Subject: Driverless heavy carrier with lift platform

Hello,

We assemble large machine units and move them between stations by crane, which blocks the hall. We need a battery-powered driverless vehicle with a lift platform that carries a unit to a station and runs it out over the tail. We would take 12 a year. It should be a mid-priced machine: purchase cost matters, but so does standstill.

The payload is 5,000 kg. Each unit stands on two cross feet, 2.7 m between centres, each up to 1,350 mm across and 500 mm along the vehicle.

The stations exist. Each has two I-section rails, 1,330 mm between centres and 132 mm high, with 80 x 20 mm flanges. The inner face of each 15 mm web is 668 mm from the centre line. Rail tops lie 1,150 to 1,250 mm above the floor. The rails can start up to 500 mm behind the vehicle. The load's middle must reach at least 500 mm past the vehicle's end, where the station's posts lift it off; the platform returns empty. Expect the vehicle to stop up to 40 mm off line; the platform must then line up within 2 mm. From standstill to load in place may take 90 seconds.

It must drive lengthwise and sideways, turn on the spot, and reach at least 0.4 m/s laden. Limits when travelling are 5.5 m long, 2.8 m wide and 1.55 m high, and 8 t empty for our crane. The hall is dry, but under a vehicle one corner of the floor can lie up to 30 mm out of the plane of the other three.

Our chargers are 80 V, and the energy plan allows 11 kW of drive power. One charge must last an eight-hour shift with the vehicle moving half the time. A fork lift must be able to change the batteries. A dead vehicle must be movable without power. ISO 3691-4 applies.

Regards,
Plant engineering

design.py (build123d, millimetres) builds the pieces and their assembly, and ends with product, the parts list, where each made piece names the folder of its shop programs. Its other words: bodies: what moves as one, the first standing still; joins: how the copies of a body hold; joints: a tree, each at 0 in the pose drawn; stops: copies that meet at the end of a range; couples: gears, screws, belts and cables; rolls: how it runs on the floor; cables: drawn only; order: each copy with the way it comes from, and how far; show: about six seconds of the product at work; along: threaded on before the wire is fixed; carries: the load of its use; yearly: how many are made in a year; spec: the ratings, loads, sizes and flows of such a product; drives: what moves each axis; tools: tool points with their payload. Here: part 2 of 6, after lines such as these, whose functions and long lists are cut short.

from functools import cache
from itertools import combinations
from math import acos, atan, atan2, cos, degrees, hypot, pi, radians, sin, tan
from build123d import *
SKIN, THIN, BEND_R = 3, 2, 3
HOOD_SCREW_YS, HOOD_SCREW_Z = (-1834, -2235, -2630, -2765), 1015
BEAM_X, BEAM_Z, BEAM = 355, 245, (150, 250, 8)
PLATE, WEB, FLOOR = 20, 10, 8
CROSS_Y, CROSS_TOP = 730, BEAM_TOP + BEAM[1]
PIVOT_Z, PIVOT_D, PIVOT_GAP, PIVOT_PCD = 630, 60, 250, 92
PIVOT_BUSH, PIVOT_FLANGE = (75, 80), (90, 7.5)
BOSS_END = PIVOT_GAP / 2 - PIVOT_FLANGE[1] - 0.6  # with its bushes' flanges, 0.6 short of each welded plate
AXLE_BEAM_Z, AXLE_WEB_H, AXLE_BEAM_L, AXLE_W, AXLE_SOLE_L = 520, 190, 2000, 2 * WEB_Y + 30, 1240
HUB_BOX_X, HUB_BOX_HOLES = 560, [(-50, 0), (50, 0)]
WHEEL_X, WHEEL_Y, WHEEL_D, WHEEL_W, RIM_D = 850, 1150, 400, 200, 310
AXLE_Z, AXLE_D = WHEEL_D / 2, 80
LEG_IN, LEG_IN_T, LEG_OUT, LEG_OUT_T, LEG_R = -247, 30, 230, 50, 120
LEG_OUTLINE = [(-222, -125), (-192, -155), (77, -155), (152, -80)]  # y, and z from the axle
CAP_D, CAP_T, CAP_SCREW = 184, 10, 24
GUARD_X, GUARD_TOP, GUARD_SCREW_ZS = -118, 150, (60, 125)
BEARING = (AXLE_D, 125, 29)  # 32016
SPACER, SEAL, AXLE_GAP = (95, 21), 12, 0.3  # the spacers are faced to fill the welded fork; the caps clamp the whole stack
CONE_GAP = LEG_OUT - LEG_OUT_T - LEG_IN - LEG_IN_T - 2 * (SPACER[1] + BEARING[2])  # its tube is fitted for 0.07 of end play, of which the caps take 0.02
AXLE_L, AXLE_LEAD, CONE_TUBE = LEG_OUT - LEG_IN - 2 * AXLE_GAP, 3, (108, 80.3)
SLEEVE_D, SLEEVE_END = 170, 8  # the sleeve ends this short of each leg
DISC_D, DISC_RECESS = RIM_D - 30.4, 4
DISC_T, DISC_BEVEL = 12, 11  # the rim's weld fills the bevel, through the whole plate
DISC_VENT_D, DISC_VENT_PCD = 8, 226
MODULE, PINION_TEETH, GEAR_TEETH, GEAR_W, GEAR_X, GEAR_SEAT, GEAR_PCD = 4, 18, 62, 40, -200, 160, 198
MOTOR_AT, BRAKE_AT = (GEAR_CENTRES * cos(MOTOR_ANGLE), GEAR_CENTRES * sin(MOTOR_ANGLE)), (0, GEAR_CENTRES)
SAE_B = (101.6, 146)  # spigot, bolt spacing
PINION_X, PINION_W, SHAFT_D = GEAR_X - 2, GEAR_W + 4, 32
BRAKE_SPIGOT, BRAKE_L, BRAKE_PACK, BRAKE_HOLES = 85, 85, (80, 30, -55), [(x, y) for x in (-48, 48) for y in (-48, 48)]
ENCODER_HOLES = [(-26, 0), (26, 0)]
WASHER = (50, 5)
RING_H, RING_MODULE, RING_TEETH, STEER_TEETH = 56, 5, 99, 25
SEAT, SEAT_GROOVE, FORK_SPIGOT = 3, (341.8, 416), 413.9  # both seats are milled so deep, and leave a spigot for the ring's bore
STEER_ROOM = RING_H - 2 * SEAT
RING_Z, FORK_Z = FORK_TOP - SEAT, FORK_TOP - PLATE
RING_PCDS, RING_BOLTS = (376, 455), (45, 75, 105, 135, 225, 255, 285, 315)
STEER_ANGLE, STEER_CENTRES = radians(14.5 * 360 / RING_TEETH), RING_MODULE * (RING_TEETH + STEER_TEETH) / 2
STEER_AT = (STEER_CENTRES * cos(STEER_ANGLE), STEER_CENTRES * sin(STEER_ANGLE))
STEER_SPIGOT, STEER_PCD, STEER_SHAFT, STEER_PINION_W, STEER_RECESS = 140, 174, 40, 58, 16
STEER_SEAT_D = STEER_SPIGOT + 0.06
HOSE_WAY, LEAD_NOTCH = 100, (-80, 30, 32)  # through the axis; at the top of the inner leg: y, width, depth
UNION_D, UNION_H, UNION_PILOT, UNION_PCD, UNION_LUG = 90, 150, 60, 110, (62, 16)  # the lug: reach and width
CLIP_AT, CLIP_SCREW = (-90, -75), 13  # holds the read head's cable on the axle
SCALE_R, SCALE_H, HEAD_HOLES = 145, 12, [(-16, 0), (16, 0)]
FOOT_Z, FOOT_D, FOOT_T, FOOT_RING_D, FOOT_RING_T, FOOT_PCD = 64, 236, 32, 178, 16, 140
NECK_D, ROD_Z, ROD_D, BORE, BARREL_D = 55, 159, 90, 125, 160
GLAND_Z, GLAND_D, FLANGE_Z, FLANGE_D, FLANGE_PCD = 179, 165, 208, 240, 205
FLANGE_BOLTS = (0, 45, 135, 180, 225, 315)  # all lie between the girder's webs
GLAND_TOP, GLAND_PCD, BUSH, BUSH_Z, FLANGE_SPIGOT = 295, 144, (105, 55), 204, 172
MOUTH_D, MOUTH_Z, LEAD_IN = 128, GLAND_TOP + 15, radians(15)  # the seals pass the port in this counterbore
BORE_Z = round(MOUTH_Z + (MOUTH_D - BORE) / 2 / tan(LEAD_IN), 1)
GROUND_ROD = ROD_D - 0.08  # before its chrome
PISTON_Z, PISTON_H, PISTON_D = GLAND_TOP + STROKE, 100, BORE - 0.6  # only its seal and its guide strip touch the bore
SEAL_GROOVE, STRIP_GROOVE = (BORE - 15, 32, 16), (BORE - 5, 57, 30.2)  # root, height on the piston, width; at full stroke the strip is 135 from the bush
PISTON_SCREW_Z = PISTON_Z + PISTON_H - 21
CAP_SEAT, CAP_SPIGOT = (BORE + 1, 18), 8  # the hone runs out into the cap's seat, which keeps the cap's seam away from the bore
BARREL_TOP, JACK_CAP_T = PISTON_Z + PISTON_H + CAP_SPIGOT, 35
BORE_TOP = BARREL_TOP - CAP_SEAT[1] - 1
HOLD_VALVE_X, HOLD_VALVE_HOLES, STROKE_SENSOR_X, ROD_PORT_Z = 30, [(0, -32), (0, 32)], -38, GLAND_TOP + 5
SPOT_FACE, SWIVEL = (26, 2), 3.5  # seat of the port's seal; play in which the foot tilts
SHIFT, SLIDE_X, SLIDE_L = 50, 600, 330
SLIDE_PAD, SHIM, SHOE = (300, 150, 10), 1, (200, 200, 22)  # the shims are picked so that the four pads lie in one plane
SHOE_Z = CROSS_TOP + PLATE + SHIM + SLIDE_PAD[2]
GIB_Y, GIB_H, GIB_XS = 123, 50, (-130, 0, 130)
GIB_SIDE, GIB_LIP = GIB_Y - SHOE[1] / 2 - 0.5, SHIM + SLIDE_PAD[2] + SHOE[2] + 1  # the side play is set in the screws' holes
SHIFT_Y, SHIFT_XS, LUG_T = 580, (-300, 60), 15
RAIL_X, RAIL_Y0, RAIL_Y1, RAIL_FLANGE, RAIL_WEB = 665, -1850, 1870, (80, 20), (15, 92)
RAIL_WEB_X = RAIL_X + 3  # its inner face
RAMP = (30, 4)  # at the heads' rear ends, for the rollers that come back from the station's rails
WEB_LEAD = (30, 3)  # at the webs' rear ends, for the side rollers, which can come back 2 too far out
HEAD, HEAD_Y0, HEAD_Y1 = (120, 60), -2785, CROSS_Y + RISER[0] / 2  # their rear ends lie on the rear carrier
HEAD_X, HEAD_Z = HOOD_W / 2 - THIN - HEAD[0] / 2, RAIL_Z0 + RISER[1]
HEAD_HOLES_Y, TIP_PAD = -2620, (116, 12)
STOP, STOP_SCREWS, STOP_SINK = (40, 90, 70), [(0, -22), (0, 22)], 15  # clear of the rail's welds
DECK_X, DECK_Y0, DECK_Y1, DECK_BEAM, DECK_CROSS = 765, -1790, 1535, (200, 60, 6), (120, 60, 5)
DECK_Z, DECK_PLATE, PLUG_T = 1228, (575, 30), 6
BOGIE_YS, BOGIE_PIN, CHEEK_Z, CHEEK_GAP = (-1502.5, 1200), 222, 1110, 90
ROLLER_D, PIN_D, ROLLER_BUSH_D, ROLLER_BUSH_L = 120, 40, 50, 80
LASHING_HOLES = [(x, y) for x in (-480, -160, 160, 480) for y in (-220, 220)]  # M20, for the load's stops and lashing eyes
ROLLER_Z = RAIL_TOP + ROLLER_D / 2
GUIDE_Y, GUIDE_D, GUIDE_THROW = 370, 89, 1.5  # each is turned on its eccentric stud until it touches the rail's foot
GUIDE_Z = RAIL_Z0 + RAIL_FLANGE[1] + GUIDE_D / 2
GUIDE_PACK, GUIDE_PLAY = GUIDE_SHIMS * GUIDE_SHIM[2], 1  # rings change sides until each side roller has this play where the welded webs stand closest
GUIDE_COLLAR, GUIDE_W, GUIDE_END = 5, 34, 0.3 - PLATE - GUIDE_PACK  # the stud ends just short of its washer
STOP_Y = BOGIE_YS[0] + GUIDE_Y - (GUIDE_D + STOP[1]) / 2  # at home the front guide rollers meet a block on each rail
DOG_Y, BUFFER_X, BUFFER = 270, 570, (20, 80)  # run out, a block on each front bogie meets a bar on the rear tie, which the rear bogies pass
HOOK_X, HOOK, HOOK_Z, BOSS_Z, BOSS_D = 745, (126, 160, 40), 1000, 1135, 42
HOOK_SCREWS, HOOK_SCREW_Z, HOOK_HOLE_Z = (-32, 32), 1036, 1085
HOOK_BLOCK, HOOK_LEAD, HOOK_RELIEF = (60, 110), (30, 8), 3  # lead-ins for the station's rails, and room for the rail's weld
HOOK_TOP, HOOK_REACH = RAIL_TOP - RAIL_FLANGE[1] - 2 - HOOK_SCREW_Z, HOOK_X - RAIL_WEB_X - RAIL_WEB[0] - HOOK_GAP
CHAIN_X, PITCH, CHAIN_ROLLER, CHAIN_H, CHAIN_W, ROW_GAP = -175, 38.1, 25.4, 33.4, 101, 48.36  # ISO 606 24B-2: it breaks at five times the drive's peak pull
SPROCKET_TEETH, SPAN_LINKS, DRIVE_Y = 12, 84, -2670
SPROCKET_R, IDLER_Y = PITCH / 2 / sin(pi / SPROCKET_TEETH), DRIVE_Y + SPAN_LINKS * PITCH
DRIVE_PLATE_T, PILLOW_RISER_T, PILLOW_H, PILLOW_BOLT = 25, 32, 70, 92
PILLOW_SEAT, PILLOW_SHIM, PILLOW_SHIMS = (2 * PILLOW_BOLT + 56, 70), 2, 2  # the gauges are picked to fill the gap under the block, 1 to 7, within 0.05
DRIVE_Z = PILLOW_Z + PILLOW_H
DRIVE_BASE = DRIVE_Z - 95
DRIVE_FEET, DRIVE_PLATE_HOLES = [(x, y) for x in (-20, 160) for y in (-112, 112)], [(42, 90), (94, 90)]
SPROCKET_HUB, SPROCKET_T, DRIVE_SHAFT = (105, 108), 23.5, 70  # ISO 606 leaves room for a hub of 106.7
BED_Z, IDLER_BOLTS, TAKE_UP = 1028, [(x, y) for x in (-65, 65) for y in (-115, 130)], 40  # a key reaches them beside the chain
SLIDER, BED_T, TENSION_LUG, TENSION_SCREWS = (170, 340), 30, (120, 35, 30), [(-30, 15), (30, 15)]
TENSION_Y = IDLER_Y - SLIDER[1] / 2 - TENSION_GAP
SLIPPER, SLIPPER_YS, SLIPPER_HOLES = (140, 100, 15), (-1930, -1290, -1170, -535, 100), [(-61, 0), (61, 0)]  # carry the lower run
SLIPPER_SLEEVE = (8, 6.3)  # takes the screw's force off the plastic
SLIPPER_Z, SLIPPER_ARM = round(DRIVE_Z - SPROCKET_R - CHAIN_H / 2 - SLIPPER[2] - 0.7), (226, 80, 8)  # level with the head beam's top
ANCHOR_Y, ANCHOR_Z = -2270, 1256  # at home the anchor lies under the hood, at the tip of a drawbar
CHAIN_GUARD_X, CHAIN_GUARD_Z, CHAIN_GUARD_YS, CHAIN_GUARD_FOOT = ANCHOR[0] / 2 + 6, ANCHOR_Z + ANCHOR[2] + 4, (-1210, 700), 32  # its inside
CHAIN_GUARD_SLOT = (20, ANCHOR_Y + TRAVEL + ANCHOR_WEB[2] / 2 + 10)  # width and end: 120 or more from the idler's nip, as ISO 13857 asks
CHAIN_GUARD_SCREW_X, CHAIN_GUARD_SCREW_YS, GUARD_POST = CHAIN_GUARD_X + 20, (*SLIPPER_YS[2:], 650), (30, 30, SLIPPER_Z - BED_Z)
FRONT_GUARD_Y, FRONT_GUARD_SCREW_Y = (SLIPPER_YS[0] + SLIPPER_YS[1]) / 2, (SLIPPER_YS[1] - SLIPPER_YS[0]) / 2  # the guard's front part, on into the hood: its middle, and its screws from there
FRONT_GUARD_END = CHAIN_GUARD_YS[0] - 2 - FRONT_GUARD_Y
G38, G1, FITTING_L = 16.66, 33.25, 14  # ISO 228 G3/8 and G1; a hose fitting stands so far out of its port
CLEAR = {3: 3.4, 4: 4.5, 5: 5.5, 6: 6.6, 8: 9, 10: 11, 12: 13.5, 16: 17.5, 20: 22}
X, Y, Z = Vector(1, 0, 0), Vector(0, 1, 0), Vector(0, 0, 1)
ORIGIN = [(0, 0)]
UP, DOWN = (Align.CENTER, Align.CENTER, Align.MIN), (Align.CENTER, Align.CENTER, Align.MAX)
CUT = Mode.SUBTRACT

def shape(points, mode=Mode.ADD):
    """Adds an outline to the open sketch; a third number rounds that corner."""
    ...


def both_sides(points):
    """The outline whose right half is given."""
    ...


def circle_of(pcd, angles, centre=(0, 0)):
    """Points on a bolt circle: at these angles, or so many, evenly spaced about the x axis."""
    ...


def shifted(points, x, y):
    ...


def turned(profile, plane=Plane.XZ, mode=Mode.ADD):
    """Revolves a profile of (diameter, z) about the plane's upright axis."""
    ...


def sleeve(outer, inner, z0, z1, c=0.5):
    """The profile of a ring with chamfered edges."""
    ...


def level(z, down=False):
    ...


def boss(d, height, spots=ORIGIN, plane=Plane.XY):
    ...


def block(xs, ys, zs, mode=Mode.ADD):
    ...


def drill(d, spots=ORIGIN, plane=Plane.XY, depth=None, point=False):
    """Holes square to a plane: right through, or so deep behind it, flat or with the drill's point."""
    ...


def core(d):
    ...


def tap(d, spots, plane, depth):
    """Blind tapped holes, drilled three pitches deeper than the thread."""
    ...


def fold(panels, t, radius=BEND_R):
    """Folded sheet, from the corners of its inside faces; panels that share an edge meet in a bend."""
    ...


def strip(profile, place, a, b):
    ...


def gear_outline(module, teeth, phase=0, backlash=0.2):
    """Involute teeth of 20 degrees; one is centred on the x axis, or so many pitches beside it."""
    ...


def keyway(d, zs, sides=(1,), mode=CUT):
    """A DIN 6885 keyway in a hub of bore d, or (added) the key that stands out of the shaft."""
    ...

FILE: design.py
@cache
def make_shift_lug():
    with BuildPart() as part:
        with BuildSketch():
            shape(both_sides([(35, -35, 30), (35, 30), (70, 90), (70, CROSS_Y - SHIFT_Y + 35, 5)]))
        extrude(amount=LUG_T / 2, both=True)
        drill(20.5)
    return part.part


STEER_PLAN = Plane.XY.rotated((0, 0, -degrees(STEER_ANGLE)))  # the vehicle's x and y on a steering plate


@cache
def make_steering_plate():
    """Ends the axle's sole, and carries the slewing ring at its origin and the steering motor on its x axis."""
    with BuildPart() as part:
        with BuildSketch(STEER_PLAN):
            Circle(RING_PCDS[0] / 2 + 30)
            Rectangle(WHEEL_X - AXLE_SOLE_L / 2, AXLE_W, align=(Align.MAX, Align.CENTER))
            SlotCenterPoint((STEER_AT[0] / 2, STEER_AT[1] / 2), STEER_AT, STEER_PCD + 42)
            Circle(HOSE_WAY / 2, mode=CUT)
            with Locations((10 - UNION_LUG[0], 0)):  # holds the rotary union's lug
                Rectangle(28, UNION_LUG[1] + 0.6, mode=CUT)
        extrude(amount=PLATE)
        with BuildSketch():
            Circle(SEAT_GROOVE[1] / 2)
            Circle(SEAT_GROOVE[0] / 2, mode=CUT)
        extrude(amount=SEAT, mode=CUT)
        drill(CLEAR[16], circle_of(RING_PCDS[0], RING_BOLTS), STEER_PLAN)
        drill(STEER_SEAT_D, [STEER_AT], STEER_PLAN)
        drill(12, circle_of(STEER_PCD, 6, STEER_AT), STEER_PLAN)
        drill(CLEAR[5], shifted(HEAD_HOLES, 0, -SCALE_R), STEER_PLAN)
        drill(14, [(0, -SCALE_R)], STEER_PLAN)
    return part.part


@cache
def make_steering_plate_mirrored():
    with BuildPart() as part:
        mirror(make_steering_plate(), Plane.XZ)
    return part.part


@cache
def make_axle_web():
    with BuildPart() as part:
        with BuildSketch():
            shape(both_sides([(AXLE_BEAM_L / 2, 0), (AXLE_BEAM_L / 2, AXLE_WEB_H)]))
        extrude(amount=WEB / 2, both=True)
        drill(100.4, [(0, PIVOT_Z - AXLE_BEAM_Z - PLATE)])
        drill(100, both_sides([(400, AXLE_WEB_H / 2), (640, AXLE_WEB_H / 2)]))
    return part.part


@cache
def make_axle_top():
    with BuildPart() as part:
        with BuildSketch():
            RectangleRounded(AXLE_BEAM_L, AXLE_W, 5)
        extrude(amount=WEB)
        drill(HOSE_WAY, both_sides([(WHEEL_X, 0)]))
        drill(5, both_sides(shifted(HUB_BOX_HOLES, HUB_BOX_X, 0) + [(WHEEL_X + CLIP_AT[0], CLIP_AT[1] + CLIP_SCREW)]))
    return part.part


@cache
def make_pivot_boss():
    """One seat for both bushes, bored right through once the beam is welded."""
    with BuildPart() as part:
        turned(sleeve(100, PIVOT_BUSH[0], -BOSS_END, BOSS_END, 1))
    return part.part


@cache
def make_pivot_bush():
    bore, seat, (flange, t), end = PIVOT_D + 0.04, PIVOT_BUSH[0] + 0.04, PIVOT_FLANGE, PIVOT_FLANGE[1] - PIVOT_BUSH[1]
    with BuildPart() as part:
        turned([(bore + 2, t), (flange, t), (flange, 0), (seat, 0), (seat, end + 1), (seat - 2, end), (bore + 2, end), (bore, end + 1), (bore, t - 1)])
    return part.part


@cache
def make_pivot_pin():
    d, end = PIVOT_D - 0.04, -PIVOT_GAP - 2 * PLATE - 3
    with BuildPart() as part:
        turned([(0, 12), (116, 12), (118, 11), (118, 0), (d, 0), (d, end + 3), (d - 4, end), (0, end)])
        drill(CLEAR[10], circle_of(PIVOT_PCD, 4))
    return part.part


# ---------------------------------------------------------------- wheel module


@cache
def make_fork_plate():
    """Its top is faced all round a spigot for the toothed ring; it fits either hand."""
    y = 10 - LEG_OUTLINE[0][0]
    with BuildPart() as part:
        with BuildSketch():
            Circle(RING_PCDS[1] / 2 + 22)
            shape([(LEG_IN - 10, -y, 10), (0, -y), (0, y), (LEG_IN - 10, y, 10)])
            shape([(0, -LEG_R - 10), (LEG_OUT + 10, -LEG_R - 10, 12), (LEG_OUT + 10, LEG_R + 10, 12), (0, LEG_R + 10)])
        extrude(amount=PLATE - SEAT)
        boss(FORK_SPIGOT, PLATE)
        drill(UNION_PILOT)
        drill(8, circle_of(UNION_PCD, 4))
        drill(CLEAR[16], circle_of(RING_PCDS[1], RING_BOLTS))
        drill(5, circle_of(2 * SCALE_R - 28, 2))
    return part.part


@cache
def make_rotary_union(rotor):
    """The rotor's flange stands on z = 0, and its ports lie under the fork plate; the housing's are in its head."""
    pilot = UNION_PILOT - 0.05
    with BuildPart() as part:
        if rotor:
            turned([(0, -62), (pilot - 2, -62), (pilot, -61), (pilot, 0), (UNION_PCD + 20, 0), (UNION_PCD + 20, 10), (50, 10), (50, 105), (66, 105), (66, 120), (0, 120)])
            drill(CLEAR[8], circle_of(UNION_PCD, 4))
        else:
            turned([(50.1, 10.1), (UNION_D, 10.1), (UNION_D, UNION_H - 3), (UNION_D - 6, UNION_H), (0, UNION_H), (0, 120.1), (66.1, 120.1), (66.1, 104.9), (50.1, 104.9)])
            block((-UNION_LUG[0], 5 - UNION_D / 2), (-UNION_LUG[1] / 2, UNION_LUG[1] / 2), (STEER_ROOM + 2, STEER_ROOM + PLATE))
    return part.part


@cache
def make_inner_leg():
    """Carries the axle, the motor and the brake."""
    top, (y0, _), *_, (y1, _) = FORK_Z - AXLE_Z, *LEG_OUTLINE
    with BuildPart() as part:
        with BuildSketch():
            shape([(y0, top), *[(*p, 8) for p in LEG_OUTLINE], (y1, top)])
            with Locations((LEAD_NOTCH[0], top)):
                RectangleRounded(LEAD_NOTCH[1], 2 * LEAD_NOTCH[2], 10, mode=CUT)
        extrude(amount=LEG_IN_T / 2, both=True)
        drill(AXLE_D + 0.02)
        drill(SAE_B[0], [MOTOR_AT])
        drill(12, circle_of(SAE_B[1], 2, MOTOR_AT))
        drill(BRAKE_SPIGOT, [BRAKE_AT])
        drill(10, shifted(BRAKE_HOLES, *BRAKE_AT))
        tap(8, [(z, 0) for z in GUARD_SCREW_ZS], Plane((y1, 0, 0), Y, X), 16)
        tap(8, [(z, 0) for z in GUARD_SCREW_ZS], Plane((y0, 0, 0), Y, -X), 16)
    return part.part


@cache
def make_outer_leg():
    with BuildPart() as part:
        with BuildSketch():
            Circle(LEG_R)
            Rectangle(2 * LEG_R, FORK_Z - AXLE_Z, align=(Align.CENTER, Align.MIN))
        extrude(amount=LEG_OUT_T / 2, both=True)
        drill(AXLE_D + 0.02)
    return part.part


GUARD_PROFILE = [(LEG_OUTLINE[0][0], GUARD_TOP), *LEG_OUTLINE, (LEG_OUTLINE[-1][0], GUARD_TOP)]


@cache
def make_guard():
    """The band round the spur gears; it laps over the inner leg's edge, and fits either hand."""
    half, screw = (GUARD_X - LEG_IN) / 2, (GUARD_X - LEG_IN - LEG_IN_T) / 2
    with BuildPart() as part:
        fold(strip(GUARD_PROFILE, lambda *p: p, -half, half), SKIN)
        drill(CLEAR[8], [(y, s * screw) for y in GUARD_SCREW_ZS for s in (-1, 1)], Plane.YZ)
    return part.part


@cache
def make_guard_back():
    with BuildPart() as part:
        with BuildSketch():
            shape(GUARD_PROFILE)
            offset(amount=SKIN)
            SlotCenterPoint((0, GUARD_TOP), (0, 0), SLEEVE_D + 8, mode=CUT)
        extrude(amount=SKIN / 2, both=True)
    return part.part


@cache
def make_axle():
    tip = AXLE_D - 2 * AXLE_LEAD
    with BuildPart() as part:
        turned([(0, 0), (tip, 0), (AXLE_D, 2 * AXLE_LEAD), (AXLE_D, AXLE_L - 2 * AXLE_LEAD), (tip, AXLE_L), (0, AXLE_L)])
        for face in (level(AXLE_L), level(0, down=True)):
            tap(16, both_sides([(CAP_SCREW, 0)]), face, 34)
    return part.part


@cache
def make_axle_cap():
    with BuildPart() as part:
        Cylinder(CAP_D / 2, CAP_T, align=UP)
        drill(CLEAR[16], both_sides([(CAP_SCREW, 0)]))
    return part.part


SLEEVE_ENDS = (LEG_IN + LEG_IN_T + SLEEVE_END, LEG_OUT - LEG_OUT_T - SLEEVE_END)
CUP_SEAT, CUP_DEPTH = BEARING[1] - 0.07, SPACER[1] - SLEEVE_END + BEARING[2]


@cache
def make_hub_sleeve():
    (z0, z1), seat, shoulder = SLEEVE_ENDS, CUP_SEAT, GEAR_X + GEAR_W
    deep, spigot = CUP_DEPTH, GEAR_SEAT - 0.04
    with BuildPart() as part:
        turned([(seat + 2, z0), (spigot - 2, z0), (spigot, z0 + 1), (spigot, shoulder), (SLEEVE_D, shoulder), (SLEEVE_D, z1 - 1), (SLEEVE_D - 2, z1),
                (seat + 2, z1), (seat, z1 - 1), (seat, z1 - deep), (116, z1 - deep), (116, z1 - deep - 10), (110, z1 - deep - 13),
                (110, z0 + deep + 13), (116, z0 + deep + 10), (116, z0 + deep), (seat, z0 + deep), (seat, z0 + 1)])
    return part.part


@cache
def make_rim():
    with BuildPart() as part:
        turned(sleeve(RIM_D - 0.04, RIM_D - 30, -WHEEL_W / 2, WHEEL_W / 2, 1.5))
    return part.part


@cache
def make_hub_disc():
    """Its outer face lies at z = 0."""
    with BuildPart() as part:
        Cylinder(DISC_D / 2, DISC_T, align=DOWN)
        chamfer(part.edges().group_by(Axis.Z)[-1], DISC_BEVEL)
        drill(SLEEVE_D + 0.4)
        drill(DISC_VENT_D, circle_of(DISC_VENT_PCD, 2))  # vents, by which it is held for bevelling
    return part.part


@cache
def make_gear_flange():
    with BuildPart() as part:
        Cylinder(GEAR_PCD / 2 + 16, 15, align=UP)
        drill(SLEEVE_D + 0.4)
        drill(12, circle_of(GEAR_PCD, 6))
    return part.part


@cache
def make_tyre():
    with BuildPart() as part:
        turned([(RIM_D, -WHEEL_W / 2), (WHEEL_D, -WHEEL_W / 2, 6), (WHEEL_D, WHEEL_W / 2, 6), (RIM_D, WHEEL_W / 2)])
    return part.part


@cache
def make_bearing(cone):
    """The cup, or the cone with its rollers; the cone's broad face is at z = 0."""
    bore, outer, width = BEARING
    with BuildPart() as part:
        if cone:
            turned([(bore + 2, 0), (102, 0), (102, 6), (116.9, 7), (109.9, width - 1), (98, width - 1), (98, width), (bore + 2, width), (bore, width - 1), (bore, 1)])
        else:
            turned([(117, 7), (outer, 7), (outer, width - 1), (outer - 2, width), (110, width), (110, width - 1)])
    return part.part


@cache
def make_cone_spacer(stock=0):
    """A thick tube; the hub's bore centres it to within 1 mm until the axle lifts it, and its ends pass under the bearings' cages."""
    (d, bore), end = CONE_TUBE, CONE_GAP / 2
    half = [(d, end - 14), (96, end - 8), (96, end + stock), (bore + 4 + 2 * stock, end + stock), (bore, end - 2)]
    with BuildPart() as part:
        turned([*half, *[(d, -z) for d, z in reversed(half)]])
    return part.part


@cache
def make_ring(outer, inner, height, c=0.5):
    """A plain spacer, bush or seal."""
    with BuildPart() as part:
        turned(sleeve(outer, inner, 0, height, c))
    return part.part


@cache
def make_lip_seal(outer, inner, height):
    with BuildPart() as part:
        turned([(inner + 5, 0), (outer, 0), (outer, height), (outer - 4, height), (outer - 5, 2.5), (inner + 6, 2.5), (inner + 4, height - 1), (inner, height - 1), (inner, height - 3)])
    return part.part


@cache
def make_wheel_gear():
    with BuildPart() as part:
        extrude(gear_outline(MODULE, GEAR_TEETH, 0.5), GEAR_W, dir=Z)
        turned([(0, 0), (GEAR_SEAT + 2, 0), (GEAR_SEAT, 1), (GEAR_SEAT, GEAR_W - 1), (GEAR_SEAT + 2, GEAR_W), (0, GEAR_W)], mode=CUT)
        drill(CLEAR[12], circle_of(GEAR_PCD, 6))
    return part.part


@cache
def make_wheel_pinion():
    with BuildPart() as part:
        extrude(gear_outline(MODULE, PINION_TEETH), PINION_W, dir=Z)
        turned([(0, 0), (SHAFT_D + 1, 0), (SHAFT_D, 0.5), (SHAFT_D, PINION_W - 0.5), (SHAFT_D + 1, PINION_W), (0, PINION_W)], mode=CUT)
        keyway(SHAFT_D, (0, PINION_W))
    return part.part


@cache
def make_steer_pinion():
    w, d, recess = STEER_PINION_W, STEER_SHAFT, WASHER[0] + 6
    with BuildPart() as part:
        extrude(gear_outline(RING_MODULE, STEER_TEETH), w, dir=Z)
        turned([(0, 0), (d + 1, 0), (d, 0.5), (d, w - STEER_RECESS), (recess, w - STEER_RECESS), (recess, w), (0, w)], mode=CUT)
        keyway(d, (0, w))
    return part.part


@cache
def make_end_washer():
    with BuildPart() as part:
        Cylinder(WASHER[0] / 2, WASHER[1], align=UP)
        drill(CLEAR[10])
    return part.part


@cache
def make_wheel_motor():
    """Orbital motor on an SAE B flange at z = 0; its ports face +x."""
    with BuildPart() as part:
        with BuildSketch(level(-18)):
            shape([(72, 0, 45), (0, SAE_B[1] / 2 + 26, 15), (-72, 0, 45), (0, -SAE_B[1] / 2 - 26, 15)])
        extrude(amount=18)
        turned([(0, 10), (SAE_B[0] - 1, 10), (SAE_B[0] - 0.04, 9), (SAE_B[0] - 0.04, 0), (108, 0), (108, -120), (132, -130), (132, -232), (126, -238), (0, -238)])
        block((0, 58), (-42, 42), (-95, -35))
        with BuildSketch(level(-238, down=True)):
            with Locations(*circle_of(100, [k * 360 / 7 for k in range(7)])):
                RegularPolygon(10, 6)
            RegularPolygon(14, 6)
        extrude(amount=8)
        with BuildSketch(Plane.YZ.offset(58)), Locations((0, -78)):  # bypass screw
            RegularPolygon(7.5, 6)
        extrude(amount=6)
        drill(CLEAR[12], circle_of(SAE_B[1], 2), depth=18)
        drill(40.1, plane=level(10), depth=90)
    return part.part


@cache
def make_keyed_shaft(d, inside, shoulder, seat):
    """The output of a motor or brake, with its key: it reaches so far into the case, and has a tapped end."""
    end = shoulder + seat - 1
    with BuildPart() as part:
        turned([(0, -inside), (d + 8, -inside), (d + 8, shoulder), (d - 0.02, shoulder), (d - 0.02, end - 1), (d - 2, end), (0, end)])
        keyway(d, (shoulder + 2, end - 3), mode=Mode.ADD)
        drill(10, plane=level(end), depth=24)
    return part.part


@cache
def make_brake():
    with BuildPart() as part:
        with BuildSketch(level(-14)):
            RectangleRounded(120, 120, 12)
        extrude(amount=14)
        turned([(0, 8), (BRAKE_SPIGOT - 1, 8), (BRAKE_SPIGOT - 0.04, 7), (BRAKE_SPIGOT - 0.04, 0), (112, 0), (112, 4 - BRAKE_L), (104, -BRAKE_L), (0, -BRAKE_L)])
        with BuildSketch(level(-BRAKE_L, down=True)), Locations((0, -43), (0, 43)):  # release screws
            RegularPolygon(7.5, 6)
        extrude(amount=6)
        drill(CLEAR[10], BRAKE_HOLES, depth=14)
        drill(40.1)
        drill(BRAKE_PACK[0] + 1, plane=level(BRAKE_PACK[2] - 0.1, down=True), depth=BRAKE_PACK[1] + 0.2)
        drill(4, ENCODER_HOLES, level(-BRAKE_L, down=True), 10)
    return part.part


@cache
def make_brake_shaft():
    """With its discs and bearings, which keep it in the case."""
    with BuildPart() as part:
        add(make_keyed_shaft(SHAFT_D, BRAKE_L - 1, PINION_SEAT, PINION_W))
        boss(*BRAKE_PACK[:2], plane=level(BRAKE_PACK[2]))
    return part.part


@cache
def make_wheel_encoder():
    with BuildPart() as part:
        turned([(0, 0), (64, 0), (64, 4), (42, 4), (42, 20), (38, 22), (0, 22)])
        drill(CLEAR[4], ENCODER_HOLES)
    return part.part


@cache
def make_slewing_ring(toothed):
    """The toothed ring stands on z = 0, the inner ring ends at the full height; the ball track lies between them."""
    high, track = RING_H - 12, lambda d: [(d, RING_H / 2 + 10), (d + 20, RING_H / 2), (d, RING_H / 2 - 10)]
    with BuildPart() as part:
        if toothed:
            extrude(gear_outline(RING_MODULE, RING_TEETH), high, dir=Z)
            turned([(0, 0), (0, high), (414.1, high), *track(414.1), (414.1, 0)], mode=CUT)
            drill(16, circle_of(RING_PCDS[1], RING_BOLTS), level(0, down=True), 30)
        else:
            turned([(342, 12), (342, RING_H), (414, RING_H), *track(414), (414, 12)])
            drill(16, circle_of(RING_PCDS[0], RING_BOLTS), level(RING_H), 30)
    return part.part

@cache
def make_steering_motor():
    """Planetary stages, brake and orbital motor in one column; the shaft points to +z, the ports to +x."""
    with BuildPart() as part:
        turned([(0, 10), (STEER_SPIGOT - 2, 10), (STEER_SPIGOT, 9), (STEER_SPIGOT, 0), (200, 0), (200, -15), (146, -15), (146, -190), (124, -200),
                (124, -290), (100, -295), (100, -390), (112, -396), (112, -494), (100, -500), (0, -500)])
        block((0, 54), (-38, 38), (-350, -305))
        drill(CLEAR[12], circle_of(STEER_PCD, 6), depth=15)
        drill(STEER_SHAFT + 8.1, plane=level(10), depth=110)
    return part.part


@cache
def make_steer_scale():
    with BuildPart() as part:
        turned([(2 * SCALE_R - 40, 0), (2 * SCALE_R + 8, 0), (2 * SCALE_R + 8, SCALE_H), (2 * SCALE_R - 16, SCALE_H), (2 * SCALE_R - 16, 4), (2 * SCALE_R - 40, 4)])
        drill(CLEAR[5], circle_of(2 * SCALE_R - 28, 2))
    return part.part


@cache
def make_read_head():
    """Two sensors side by side, each with its own evaluation."""
    with BuildPart() as part:
        Box(64, 20, STEER_ROOM - SCALE_H - 1, align=DOWN)
        drill(5, HEAD_HOLES, depth=14)
    return part.part


# ---------------------------------------------------------------- jack; its pieces keep their height above the floor, and +x points inboard


@cache
def make_barrel():
    """A cone leads the seals into the counterbore, and a second one, beyond the port, into the bore."""
    with BuildPart() as part:
        turned([(MOUTH_D + 2.5, FLANGE_Z), (BARREL_D, FLANGE_Z), (BARREL_D, BARREL_TOP), (CAP_SEAT[0] + 1, BARREL_TOP), (CAP_SEAT[0], BARREL_TOP - 0.5), (CAP_SEAT[0], BARREL_TOP - CAP_SEAT[1]),
                (BORE, BORE_TOP), (BORE, BORE_Z), (MOUTH_D, MOUTH_Z), (MOUTH_D, FLANGE_Z + round(1.25 / tan(LEAD_IN), 1))])
        tap(10, circle_of(GLAND_PCD, 6), level(FLANGE_Z, down=True), 22)
        drill(G38, plane=Plane((BARREL_D / 2, 0, ROD_PORT_Z), Y, X), depth=25)  # G3/8
        drill(SPOT_FACE[0], plane=Plane((BARREL_D / 2, 0, ROD_PORT_Z), Y, X), depth=SPOT_FACE[1])
    return part.part


@cache
def make_jack_flange():
    bore = BARREL_D + 0.3
    with BuildPart() as part:
        turned([(bore + 2, FLANGE_Z), (FLANGE_D - 3, FLANGE_Z), (FLANGE_D, FLANGE_Z + 1.5), (FLANGE_D, BEAM_Z - 1), (FLANGE_D - 2, BEAM_Z), (FLANGE_SPIGOT, BEAM_Z),
                (FLANGE_SPIGOT, BEAM_Z + 5), (FLANGE_SPIGOT - 2, BEAM_Z + 6), (bore, BEAM_Z + 6), (bore, FLANGE_Z + 1)])
        drill(CLEAR[16], circle_of(FLANGE_PCD, FLANGE_BOLTS))
    return part.part


@cache
def make_jack_cap():
    z0, z1, spigot = PISTON_Z + PISTON_H, BARREL_TOP + JACK_CAP_T, CAP_SEAT[0] - 0.2
    with BuildPart() as part:
        turned([(0, z0), (spigot - 2, z0), (spigot, z0 + 1), (spigot, BARREL_TOP), (BARREL_D - 12, BARREL_TOP), (BARREL_D - 2, BARREL_TOP + 5), (BARREL_D - 2, z1 - 1), (BARREL_D - 4, z1), (0, z1)])
        drill(9, [(HOLD_VALVE_X - 20, 0)])
        tap(8, shifted(HOLD_VALVE_HOLES, HOLD_VALVE_X, 0), level(z1), 18)
        drill(20, [(STROKE_SENSOR_X, 0)])
    return part.part


@cache
def make_gland():
    spigot, groove, seat, land = MOUTH_D - 0.08, GLAND_TOP - 20, BUSH_Z - SEAL, ROD_D + 0.5
    with BuildPart() as part:
        turned([(ROD_D + 10, GLAND_Z), (GLAND_D - 3, GLAND_Z), (GLAND_D, GLAND_Z + 1.5), (GLAND_D, FLANGE_Z), (spigot, FLANGE_Z),
                (spigot, groove), (MOUTH_D - 5.8, groove), (MOUTH_D - 5.8, groove + 4), (spigot, groove + 4), (spigot, GLAND_TOP - 3), (spigot - 2, GLAND_TOP),
                (BUSH[0] + 2, GLAND_TOP), (BUSH[0] + 1, GLAND_TOP - 0.5), (BUSH[0] + 1, BUSH_Z + BUSH[1] + 2), (BUSH[0], BUSH_Z + BUSH[1]), (BUSH[0], BUSH_Z), (BUSH[0] - 2, BUSH_Z), (BUSH[0] - 2, seat),
                (land, seat), (land, GLAND_Z + 7), (ROD_D + 10, GLAND_Z + 7)])
        drill(CLEAR[10], circle_of(GLAND_PCD, 6))
        drill(17, circle_of(GLAND_PCD, 6), level(GLAND_Z, down=True), 11)
    return part.part


@cache
def make_o_ring(bore, cord):
    with BuildPart() as part:
        Torus((bore + cord) / 2, cord / 2)
    return part.part


@cache
def make_rod():
    top, d = PISTON_Z + 15, GROUND_ROD
    with BuildPart() as part:
        turned([(40, ROD_Z), (d - 3, ROD_Z), (d, ROD_Z + 4), (d, PISTON_Z - 1), (d - 2, PISTON_Z), (49.96, PISTON_Z),
                (49.96, PISTON_Z + 5), (45.2, PISTON_Z + 5), (45.2, PISTON_Z + 9), (49.96, PISTON_Z + 9), (49.96, top - 1.5), (48, top - 0.5), (0, top - 0.5), (0, ROD_Z + 8), (40, ROD_Z + 8)])
        tap(20, ORIGIN, level(top - 0.5), 42)
        tap(16, ORIGIN, level(ROD_Z + 8, down=True), 34)
    return part.part


@cache
def make_piston():
    """Its neck stops on the gland and leaves the port free; the seal lies below the guide strip."""
    z, d, top = PISTON_Z, PISTON_D, PISTON_Z + PISTON_H
    grooves = [p for root, at, width in (SEAL_GROOVE, STRIP_GROOVE) for p in ((d, z + at), (root, z + at), (root, z + at + width), (d, z + at + width))]
    with BuildPart() as part:
        turned([(53, z), (118, z), (118, z + 22), (d - 2, z + 22), (d, z + 23), *grooves, (d, top - 1), (d - 2, top),
                (34, top), (34, PISTON_SCREW_Z), (CLEAR[20], PISTON_SCREW_Z), (CLEAR[20], z + 15), (50, z + 15), (50, z + 2.5)])
    return part.part


@cache
def make_foot_stud():
    """The foot hangs on its head, and can tilt 3 degrees."""
    z = FOOT_Z + FOOT_T
    with BuildPart() as part:
        turned([(26, z + SWIVEL), (40, z + SWIVEL), (90, z + SWIVEL + 3), (90, z + FOOT_RING_T), (NECK_D, z + FOOT_RING_T), (NECK_D, ROD_Z), (39.9, ROD_Z), (39.9, ROD_Z + 6), (38, ROD_Z + 7),
                (CLEAR[16], ROD_Z + 7), (CLEAR[16], z + 20), (26, z + 20)])
    return part.part


@cache
def make_foot():
    with BuildPart() as part:
        turned([(0, FOOT_Z), (FOOT_D - 4, FOOT_Z), (FOOT_D, FOOT_Z + 2), (FOOT_D, FOOT_Z + FOOT_T - 2), (FOOT_D - 4, FOOT_Z + FOOT_T), (0, FOOT_Z + FOOT_T)])
        drill(CLEAR[10], circle_of(FOOT_PCD, 6))
        drill(17, circle_of(FOOT_PCD, 6), level(FOOT_Z, down=True), 13)
    return part.part


@cache
def make_foot_ring():
    z = FOOT_Z + FOOT_T
    with BuildPart() as part:
        turned(sleeve(FOOT_RING_D, 92, z, z + FOOT_RING_T, 1.2))
        drill(CLEAR[10], circle_of(FOOT_PCD, 6))
        drill(8, plane=Plane((FOOT_RING_D / 2, 0, z + FOOT_RING_T / 2), Y, X), depth=12)
        drill(core(8), plane=Plane((FOOT_RING_D / 2, 0, z + FOOT_RING_T / 2), Y, X), depth=50)
    return part.part


@cache
def make_foot_lid():
    z = FOOT_Z + FOOT_T + FOOT_RING_T
    with BuildPart() as part:
        turned(sleeve(FOOT_RING_D, NECK_D + 5, z, z + FOOT_RING_T, 1.2))
        drill(10, circle_of(FOOT_PCD, 6))
    return part.part


@cache
def make_grease_nipple():
    with BuildPart() as part:
        turned([(0, -9), (8, -9), (8, 0), (13, 0), (13, 10), (10, 11), (10, 44), (5, 47), (5, 50), (6.5, 53), (4, 56), (0, 56)])
    return part.part


@cache
def make_holding_valve():
    with BuildPart() as part:
        Box(60, 90, 45, align=UP)
        boss(26, 25, plane=level(45))
        drill(CLEAR[8], HOLD_VALVE_HOLES)
    return part.part


@cache
def make_stroke_sensor():
    with BuildPart() as part:
        turned([(0, -16), (20, -16), (20, 0), (36, 0), (36, 50), (14, 52), (14, 62), (0, 62)])
    return part.part


# ---------------------------------------------------------------- side shift and rail frame


@cache
def make_wear_plate(size, *holes):
    with BuildPart() as part:
        Box(*size, align=UP)
        with Locations(level(size[2])), Locations(*holes):
            CounterSinkHole(CLEAR[8] / 2, 9.5, counter_sink_angle=90)
    return part.part


@cache
def make_shim(size, *holes):
    with BuildPart() as part:
        with BuildSketch():
            RectangleRounded(*size[:2], 3)
        extrude(amount=SHIM)
        drill(CLEAR[8], holes)
    return part.part


@cache
def make_gib():
    """Along x, its screws on y = 0; the lip reaches over the shoe at -y."""
    side, lip = -GIB_SIDE, GIB_LIP
    with BuildPart() as part:
        with BuildSketch(Plane.YZ):
            shape([(side, 0), (25, 0), (25, GIB_H), (-45, GIB_H), (-45, lip), (side, lip)])
        extrude(amount=SLIDE_L / 2, both=True)
        drill(CLEAR[12], [(x, 0) for x in GIB_XS])
    return part.part


EYE_W = SHOE_Z + SHOE[2] - CROSS_TOP - 2 * LUG_T


@cache
def make_shift_cylinder():
    """Its eye lies at the origin, the barrel along +x."""
    with BuildPart() as part:
        Cylinder(25, EYE_W)
        block((0, 45), (-18, 18), (-9, 9))
        boss(62, 215, plane=Plane.YZ.offset(45))
        drill(50, plane=Plane.YZ.offset(230), depth=2 * SHIFT + 30)
        drill(28.1, plane=Plane.YZ.offset(260), depth=40)
        drill(20.1)
    return part.part


@cache
def make_shift_rod():
    eye = SHIFT_XS[1] - SHIFT_XS[0]
    with BuildPart() as part:
        boss(49.9, 30, plane=Plane.YZ.offset(200 - SHIFT))
        boss(28, eye - 245 + SHIFT - 30, plane=Plane.YZ.offset(230 - SHIFT))
        block((eye - 46, eye), (-14, 14), (-9, 9))
        boss(50, EYE_W, [(eye, 0)], level(-EYE_W / 2))
        drill(20.1, [(eye, 0)])
    return part.part


@cache
def make_rail_web():
    """Its rear end has a lead-in on both faces, and so fits either side."""
    middle, end, (t, height), (run, depth) = (RAIL_Y0 + RAIL_Y1) / 2, (RAIL_Y1 - RAIL_Y0) / 2, RAIL_WEB, WEB_LEAD
    with BuildPart() as part:
        with BuildSketch(Plane.XZ):
            shape([(-end, -t / 2), (end - run, -t / 2), (end, depth - t / 2), (end, t / 2 - depth), (end - run, t / 2), (-end, t / 2)])
        extrude(amount=height / 2, both=True)
        drill(16, [(STOP_Y + dy - middle, 0) for _, dy in STOP_SCREWS])
    return part.part


@cache
def make_rail_head():
    end, (width, t) = (RAIL_Y1 - RAIL_Y0) / 2, RAIL_FLANGE
    with BuildPart() as part:
        with BuildSketch(Plane.XZ):
            shape([(-end, 0), (end, 0), (end, t - RAMP[1]), (end - RAMP[0], t), (-end, t)])
        extrude(amount=width / 2, both=True)
    return part.part


@cache
def make_deck_stop():
    """Stands against the rail's web with its face z = 0; x points up."""
    with BuildPart() as part:
        Box(STOP[2], STOP[1], STOP[0], align=DOWN)
        drill(CLEAR[16], STOP_SCREWS)
        drill(26, STOP_SCREWS, level(-STOP[0], down=True), STOP_SINK)
    return part.part


@cache
def make_head_beam():
    """Solid, for the moment of the chain's pull."""
    with BuildPart() as part:
        Box(HEAD_Y1 - HEAD_Y0, *HEAD)
        for side in (-1, 1):
            for y in HOOD_SCREW_YS:
                tap(6, ORIGIN, Plane((y - (HEAD_Y0 + HEAD_Y1) / 2, side * HEAD[0] / 2, HOOD_SCREW_Z - HEAD_Z - HEAD[1] / 2), X, Y * side), 13)
        tap(8, [(HEAD_HOLES_Y - (HEAD_Y0 + HEAD_Y1) / 2, s * 35) for s in (-1, 1)], level(-HEAD[1] / 2, down=True), 16)
        tap(6, [(y - (HEAD_Y0 + HEAD_Y1) / 2, CHAIN_GUARD_SCREW_X - CHAIN_X - HEAD_X) for y in (*SLIPPER_YS, CHAIN_GUARD_SCREW_YS[-1])], level(HEAD[1] / 2), 13)
    return part.part


@cache
def make_plug(size):
    """Closes the end of a hollow section."""
    with BuildPart() as part:
        with BuildSketch():
            RectangleRounded(size[0] - 2, size[1] - 2, 2 * size[2] - 1)
        extrude(amount=PLUG_T)
        drill(6)  # vent
    return part.part


@cache
def make_drive_plate():
    x = HEAD_X - HEAD[0] / 2
    with BuildPart() as part:
        with BuildSketch():
            shape([(-x, 140), (-x, -112), (-90, -112, 10), (-60, -145, 10), (200, -145, 10), (230, -112, 10), (x, -112), (x, 140)])
        extrude(amount=DRIVE_PLATE_T)
        drill(16, DRIVE_FEET)
        drill(CLEAR[8], DRIVE_PLATE_HOLES)
    return part.part


@cache
def make_pillow_riser():
    with BuildPart() as part:
        Box(*PILLOW_SEAT, PILLOW_RISER_T, align=UP)
        drill(16, both_sides([(PILLOW_BOLT, 0)]))
    return part.part


@cache
def make_pillow_shim():
    with BuildPart() as part:
        with BuildSketch():
            RectangleRounded(*PILLOW_SEAT, 3)
        extrude(amount=PILLOW_SHIM)
        drill(CLEAR[16], both_sides([(PILLOW_BOLT, 0)]))
    return part.part


@cache
def make_pillow_block():
    with BuildPart() as part:
        with BuildSketch():
            Circle(68)
            shape(both_sides([(120, -PILLOW_H), (120, 25 - PILLOW_H), (70, 25 - PILLOW_H), (60, 0)]))
        extrude(amount=25, both=True)
        drill(84)
        drill(20, both_sides([(PILLOW_BOLT, 0)]), Plane.XZ)
    return part.part


@cache
def make_drive_motor():
    """Bevel planetary gear with brake and encoder, and its orbital motor behind it; the shaft lies on x."""
    base = DRIVE_BASE - DRIVE_Z
    with BuildPart() as part:
        with BuildSketch(Plane.YZ.offset(-55)):
            shape(both_sides([(138, base), (138, base + 20), (88, base + 20), (88, 100, 30)]))
        extrude(amount=250)
        boss(130, 60, plane=Plane.YZ.offset(-115))
        boss(58, 45, plane=Plane.YZ.offset(195))
        boss(130, 90, [(70, 5)], Plane.XZ.offset(-178))
        boss(104, 150, [(70, 5)], Plane.XZ.offset(-328))
        drill(CLEAR[16], DRIVE_FEET)
        drill(DRIVE_SHAFT + 10.1, plane=Plane.YZ.offset(100), depth=230)
    return part.part


@cache
def make_drive_shaft():
    """Along z from the sprocket's middle, with two keys."""
    d, hub = DRIVE_SHAFT - 0.02, SPROCKET_HUB[1] / 2
    with BuildPart() as part:
        turned([(0, CHAIN_X - 100), (d + 10, CHAIN_X - 100), (d + 10, -hub), (d, -hub), (d, hub + 9), (d - 2, hub + 10), (60, hub + 10), (60, 184), (57, 186), (0, 186)])
        keyway(DRIVE_SHAFT, (2 - hub, hub - 2), (-1, 1), Mode.ADD)
    return part.part


def sprocket_outline():
    """Roller seats, one of them on the y axis, with flanks that are arcs about the next roller."""
    step, seat, tip = 2 * pi / SPROCKET_TEETH, CHAIN_ROLLER / 2 + 0.2, SPROCKET_R + 9
    at = lambda radius, angle: Vector(radius * cos(angle), radius * sin(angle))
    with BuildSketch() as sketch:
        Circle(SPROCKET_R * cos(step / 2))
        for k in range(SPROCKET_TEETH):
            a, b = (Face(Wire.make_circle(PITCH - seat, Plane(at(SPROCKET_R, n * step)))) for n in (k, k + 1))
            add(a & b)
        with PolarLocations(SPROCKET_R, SPROCKET_TEETH):
            Circle(seat, mode=CUT)
        Circle(tip, mode=Mode.INTERSECT)
    return sketch.sketch


@cache
def make_sprocket(bore):
    """Two rows of teeth. The driving one has two keyways, and a set screw between the rows; the idler takes a bush."""
    d, half = SPROCKET_HUB[0], SPROCKET_HUB[1] / 2
    with BuildPart() as part:
        for side in (-1, 1):
            extrude(Pos(0, 0, side * ROW_GAP / 2) * sprocket_outline(), SPROCKET_T / 2, both=True)
        turned(sleeve(d, bore - 4, -half, half, 1))
        turned([(0, -half), (bore + 2, -half), (bore, 1 - half), (bore, half - 1), (bore + 2, half), (0, half)], mode=CUT)
        if bore == DRIVE_SHAFT:
            keyway(bore, (-half, half), (-1, 1))
            drill(10, plane=Plane((0, d / 2, 0), X, Y), depth=d / 2)
    return part.part


@cache
def make_chain():
    """A closed loop in the plane xy: round the driving sprocket at the origin and the idler at +x."""
    span, half = SPAN_LINKS * PITCH, SPROCKET_TEETH // 2
    turn = [(SPROCKET_R * sin(k * pi / half), SPROCKET_R * cos(k * pi / half)) for k in range(half)]
    pins = [(k * PITCH, SPROCKET_R) for k in range(SPAN_LINKS)] + shifted(turn, span, 0)
    pins += [(span - x, -y) for x, y in pins]
    rims, lobe = ([], []), CHAIN_H / 2
    for (x0, y0), (x1, y1) in zip(pins, pins[1:] + pins[:1]):
        middle, out = Vector(x0 + x1, y0 + y1) / 2, Vector(y0 - y1, x1 - x0).normalized()
        for rim, side in zip(rims, (1, -1)):
            rim.append((Vector(x0, y0), middle + out * side * 0.72 * lobe, out * side))
    with BuildPart() as part:
        wires = []
        for rim in rims:
            arcs = [Edge.make_three_point_arc(a[1], b[0] + (a[2] + b[2]).normalized() * lobe, b[1]) for a, b in zip(rim, rim[1:] + rim[:1])]
            wires.append(Wire(arcs))
        plates, inside, outside = Face(wires[0], wires[1:]), (ROW_GAP - CHAIN_ROLLER) / 2, (ROW_GAP + CHAIN_ROLLER) / 2
        for z0, z1 in ((-CHAIN_W / 2, -outside), (-inside, inside), (outside, CHAIN_W / 2)):
            extrude(Pos(0, 0, z0) * plates, z1 - z0, dir=Z)
        with Locations(*[(x, y) for x, y in pins if 2.5 * PITCH < x < span - 2.5 * PITCH]):
            Cylinder(CHAIN_ROLLER / 2, 2 * outside)
    return part.part


@cache
def make_slipper():
    """Both ends are cut to a ramp."""
    width, length, t = SLIPPER
    with BuildPart() as part:
        with BuildSketch(Plane.YZ):
            shape(both_sides([(length / 2, 0), (length / 2 - t, t)]))
        extrude(amount=width / 2, both=True)
        drill(SLIPPER_SLEEVE[0], SLIPPER_HOLES)
    return part.part


@cache
def make_slipper_arm():
    """From the head beam under a slipper, which lies at the origin, to the guard's inner foot."""
    (length, width, t), root = SLIPPER_ARM, HEAD[0] / 2 - HEAD_X - CHAIN_X
    with BuildPart() as part:
        block((root, root + length), (-width / 2, width / 2), (0, t))
        drill(6, [*SLIPPER_HOLES, (CHAIN_GUARD_SCREW_X, 0)])
    return part.part


@cache
def make_guard_post():
    with BuildPart() as part:
        Box(*GUARD_POST, align=UP)
        tap(6, ORIGIN, level(GUARD_POST[2]), 13)
    return part.part


@cache
def make_chain_guard():
    """One half of the tunnel over chain and idler, x from the chain's middle; the anchor's web runs in the slot between the halves."""
    x, top, foot, (y0, y1), (slot, end) = CHAIN_GUARD_X, CHAIN_GUARD_Z, SLIPPER_Z, CHAIN_GUARD_YS, CHAIN_GUARD_SLOT
    toe = x + CHAIN_GUARD_FOOT
    with BuildPart() as part:
        with BuildSketch(Plane.XZ.offset(-y1)):
            shape([(0, top), (x, top, THIN), (x, foot, 2 * THIN), (toe, foot), (toe, foot + THIN), (x + THIN, foot + THIN, THIN), (x + THIN, top + THIN, 2 * THIN), (0, top + THIN)])
        extrude(amount=y1 - y0)
        block((0, slot / 2), (y0, end), (top, top + THIN), CUT)
        with BuildSketch(level(top)):  # leads the web in
            shape([(slot / 2, y0), (slot, y0), (slot / 2, y0 + 2 * slot)])
        extrude(amount=THIN, mode=CUT)
        drill(CLEAR[8], [(CHAIN_GUARD_SCREW_X, y) for y in CHAIN_GUARD_SCREW_YS])  # wide, so that the slot can be set to the web
    return part.part


@cache
def make_chain_guard_mirrored():
    with BuildPart() as part:
        mirror(make_chain_guard(), Plane.YZ)
    return part.part


@cache
def make_front_guard():
    """One half of the tunnel's front part, which lies under the deck at home; turned round, it is the other half."""
    x, top, foot, end, slot = CHAIN_GUARD_X, CHAIN_GUARD_Z, SLIPPER_Z, FRONT_GUARD_END, CHAIN_GUARD_SLOT[0]
    toe = x + CHAIN_GUARD_FOOT
    with BuildPart() as part:
        with BuildSketch(Plane.XZ):
            shape([(slot / 2, top), (x, top, THIN), (x, foot, 2 * THIN), (toe, foot), (toe, foot + THIN), (x + THIN, foot + THIN, THIN), (x + THIN, top + THIN, 2 * THIN), (slot / 2, top + THIN)])
        extrude(amount=end, both=True)
        for s in (-1, 1):  # leads the web in from both ends
            with BuildSketch(level(top)):
                shape([(slot / 2, s * end), (slot, s * end), (slot / 2, s * (end - 2 * slot))])
            extrude(amount=THIN, mode=CUT)
        drill(CLEAR[8], [(CHAIN_GUARD_SCREW_X, s * FRONT_GUARD_SCREW_Y) for s in (-1, 1)])
    return part.part


@cache
def make_chain_guard_end():
    with BuildPart() as part:
        with BuildSketch():
            shape(both_sides([(CHAIN_GUARD_X + THIN, SLIPPER_Z), (CHAIN_GUARD_X + THIN, CHAIN_GUARD_Z + THIN, 2 * THIN)]))
        extrude(amount=THIN / 2, both=True)
    return part.part


@cache
def make_idler_bed():
    with BuildPart() as part:
        with BuildSketch():
            shape(both_sides([(HEAD_X - HEAD[0] / 2, TENSION_Y - TENSION_LUG[2] - 5 - IDLER_Y), (HEAD_X - HEAD[0] / 2, 160)]))
        extrude(amount=-BED_T)
        drill(16, shifted(IDLER_BOLTS, CHAIN_X, 0))
        drill(230, [(110, 0)])  # lets a key at the rear shift cylinder's bolt
    return part.part


@cache
def make_idler_slider():
    with BuildPart() as part:
        with BuildSketch():
            RectangleRounded(*SLIDER, 8)
            with Locations(*shifted(IDLER_BOLTS, 0, -TAKE_UP / 4)):
                SlotOverall(CLEAR[16] + TAKE_UP, CLEAR[16], rotation=90, mode=CUT)
        extrude(amount=PLATE)
    return part.part


@cache
def make_idler_cheek():
    foot = BED_Z + PLATE - DRIVE_Z
    with BuildPart() as part:
        with BuildSketch():
            shape(both_sides([(68, foot), (36, 38, 28)]))
        extrude(amount=PLATE / 2, both=True)
        drill(PIN_D)
    return part.part


@cache
def make_tension_lug():
    with BuildPart() as part:
        Box(*TENSION_LUG, align=(Align.CENTER, Align.MIN, Align.MIN))
        drill(16, TENSION_SCREWS)
    return part.part


# ---------------------------------------------------------------- deck


@cache
def make_deck_plate():
    with BuildPart() as part:
        with BuildSketch():
            RectangleRounded(2 * DECK_X, DECK_PLATE[0], 4)
        extrude(amount=DECK_PLATE[1])
        drill(20, LASHING_HOLES)
    return part.part


@cache
def make_outer_cheek():
    pins = both_sides([(BOGIE_PIN, 0)])
    with BuildPart() as part:
        with BuildSketch():
            shape(both_sides([(DECK_PLATE[0] / 2 - 8, DECK_Z - ROLLER_Z), (DECK_PLATE[0] / 2 - 8, CHEEK_Z - ROLLER_Z, 5)]))
        extrude(amount=PLATE / 2, both=True)
        drill(PIN_D, pins)
    return part.part


@cache
def make_inner_cheek():
    """Reaches down inside the rail, and toward the deck's middle with a tongue for the guide roller."""
    end, top, guide = DECK_PLATE[0] / 2 - 8, DECK_Z - ROLLER_Z, GUIDE_Z - ROLLER_Z
    with BuildPart() as part:
        with BuildSketch():
            shape([(-end, top), (-end, -66, 5), (120, guide - 48, 40), (GUIDE_Y + 48, guide - 48, 40), (GUIDE_Y + 48, guide + 50, 40), (end, guide + 62, 20), (end, top)])
        extrude(amount=PLATE / 2, both=True)
        drill(PIN_D, [*both_sides([(BOGIE_PIN, 0)]), (GUIDE_Y - GUIDE_THROW, guide)])
        drill(16, [(DOG_Y + dy, guide) for _, dy in STOP_SCREWS])
    return part.part


@cache
def make_roller():
    with BuildPart() as part:
        turned(sleeve(ROLLER_D, ROLLER_BUSH_D, 1 - CHEEK_GAP / 2, CHEEK_GAP / 2 - 1, 1.5))
    return part.part


@cache
def make_roller_pin(gap=CHEEK_GAP):
    d, end = PIN_D - 0.03, 0.3 - gap - 2 * PLATE
    with BuildPart() as part:
        turned([(0, 8), (52, 8), (56, 6), (56, 0), (d, 0), (d, end + 1.5), (d - 3, end), (0, end)])
        tap(10, ORIGIN, level(end, down=True), 24)
        block((-30, 30), (-3, 3), (5, 8), CUT)
    return part.part


@cache
def make_guide_roller(stud):
    """A combined roller: the stud with its side roller, or the outer ring. The cheek's face lies at z = 0, and the collar bears on the shims."""
    reach = RAIL_WEB_X - RAIL_X + CHEEK_GAP / 2 - GUIDE_PLAY
    back, front = GUIDE_PACK + GUIDE_COLLAR, GUIDE_PACK + GUIDE_COLLAR + GUIDE_W
    with BuildPart() as part:
        if stud:
            turned([(0, GUIDE_END), (PIN_D - 1, GUIDE_END), (PIN_D - 0.02, GUIDE_END + 0.5), (PIN_D - 0.02, GUIDE_PACK), (0, GUIDE_PACK)], Plane((-GUIDE_THROW, 0, 0), X, -Y))
            turned([(0, GUIDE_PACK), (62, GUIDE_PACK), (62, back), (52, back), (52, front), (30, front), (24, reach), (0, reach)])
            drill(10, [(-GUIDE_THROW, 0)], level(GUIDE_END, down=True), 24)
        else:
            turned(sleeve(GUIDE_D, 52.1, back + 0.1, front, 1.5))
    return part.part


@cache
def make_hook_plate():
    with BuildPart() as part:
        block((HOOK_Z - BOSS_Z, HOOK_Z + HOOK[1] - BOSS_Z), (-HOOK[0] / 2, HOOK[0] / 2), (0, HOOK[2]))
        drill(BOSS_D)
        drill(6, [(HOOK_HOLE_Z - BOSS_Z, 0)])
        drill(CLEAR[16], [(HOOK_SCREW_Z - BOSS_Z, y) for y in HOOK_SCREWS])
        drill(26, [(HOOK_SCREW_Z - BOSS_Z, y) for y in HOOK_SCREWS], level(HOOK[2]), 16)
    return part.part


@cache
def make_hook_block():
    """Reaches under the rail's flange; its face z = 0 lies on the hook plate, and x points up."""
    top, tip, end, (run, rise) = HOOK_TOP, -HOOK_REACH, HOOK_BLOCK[1] / 2, HOOK_LEAD
    with BuildPart() as part:
        with BuildSketch(Plane.XZ):
            shape([(top - HOOK_BLOCK[0], 0), (top, 0), (top, tip + HOOK_RELIEF), (top - HOOK_RELIEF, tip), (top - HOOK_BLOCK[0], tip)])
        extrude(amount=end, both=True)
        for s in (-1, 1):
            with BuildSketch():
                shape([(top, s * (end - run)), (top, s * end), (top - rise, s * end)])
            extrude(amount=tip, mode=CUT)
            with BuildSketch(Plane.YZ):
                shape([(s * (end - run), tip), (s * end, tip), (s * end, tip + rise)])
            extrude(amount=HOOK_BLOCK[0], both=True, mode=CUT)
        tap(16, [(0, y) for y in HOOK_SCREWS], Plane.XY, 36)
    return part.part


ANCHOR_UNDER, LINK_T = ANCHOR_Z - DRIVE_Z - SPROCKET_R, 7  # above the chain's upper run
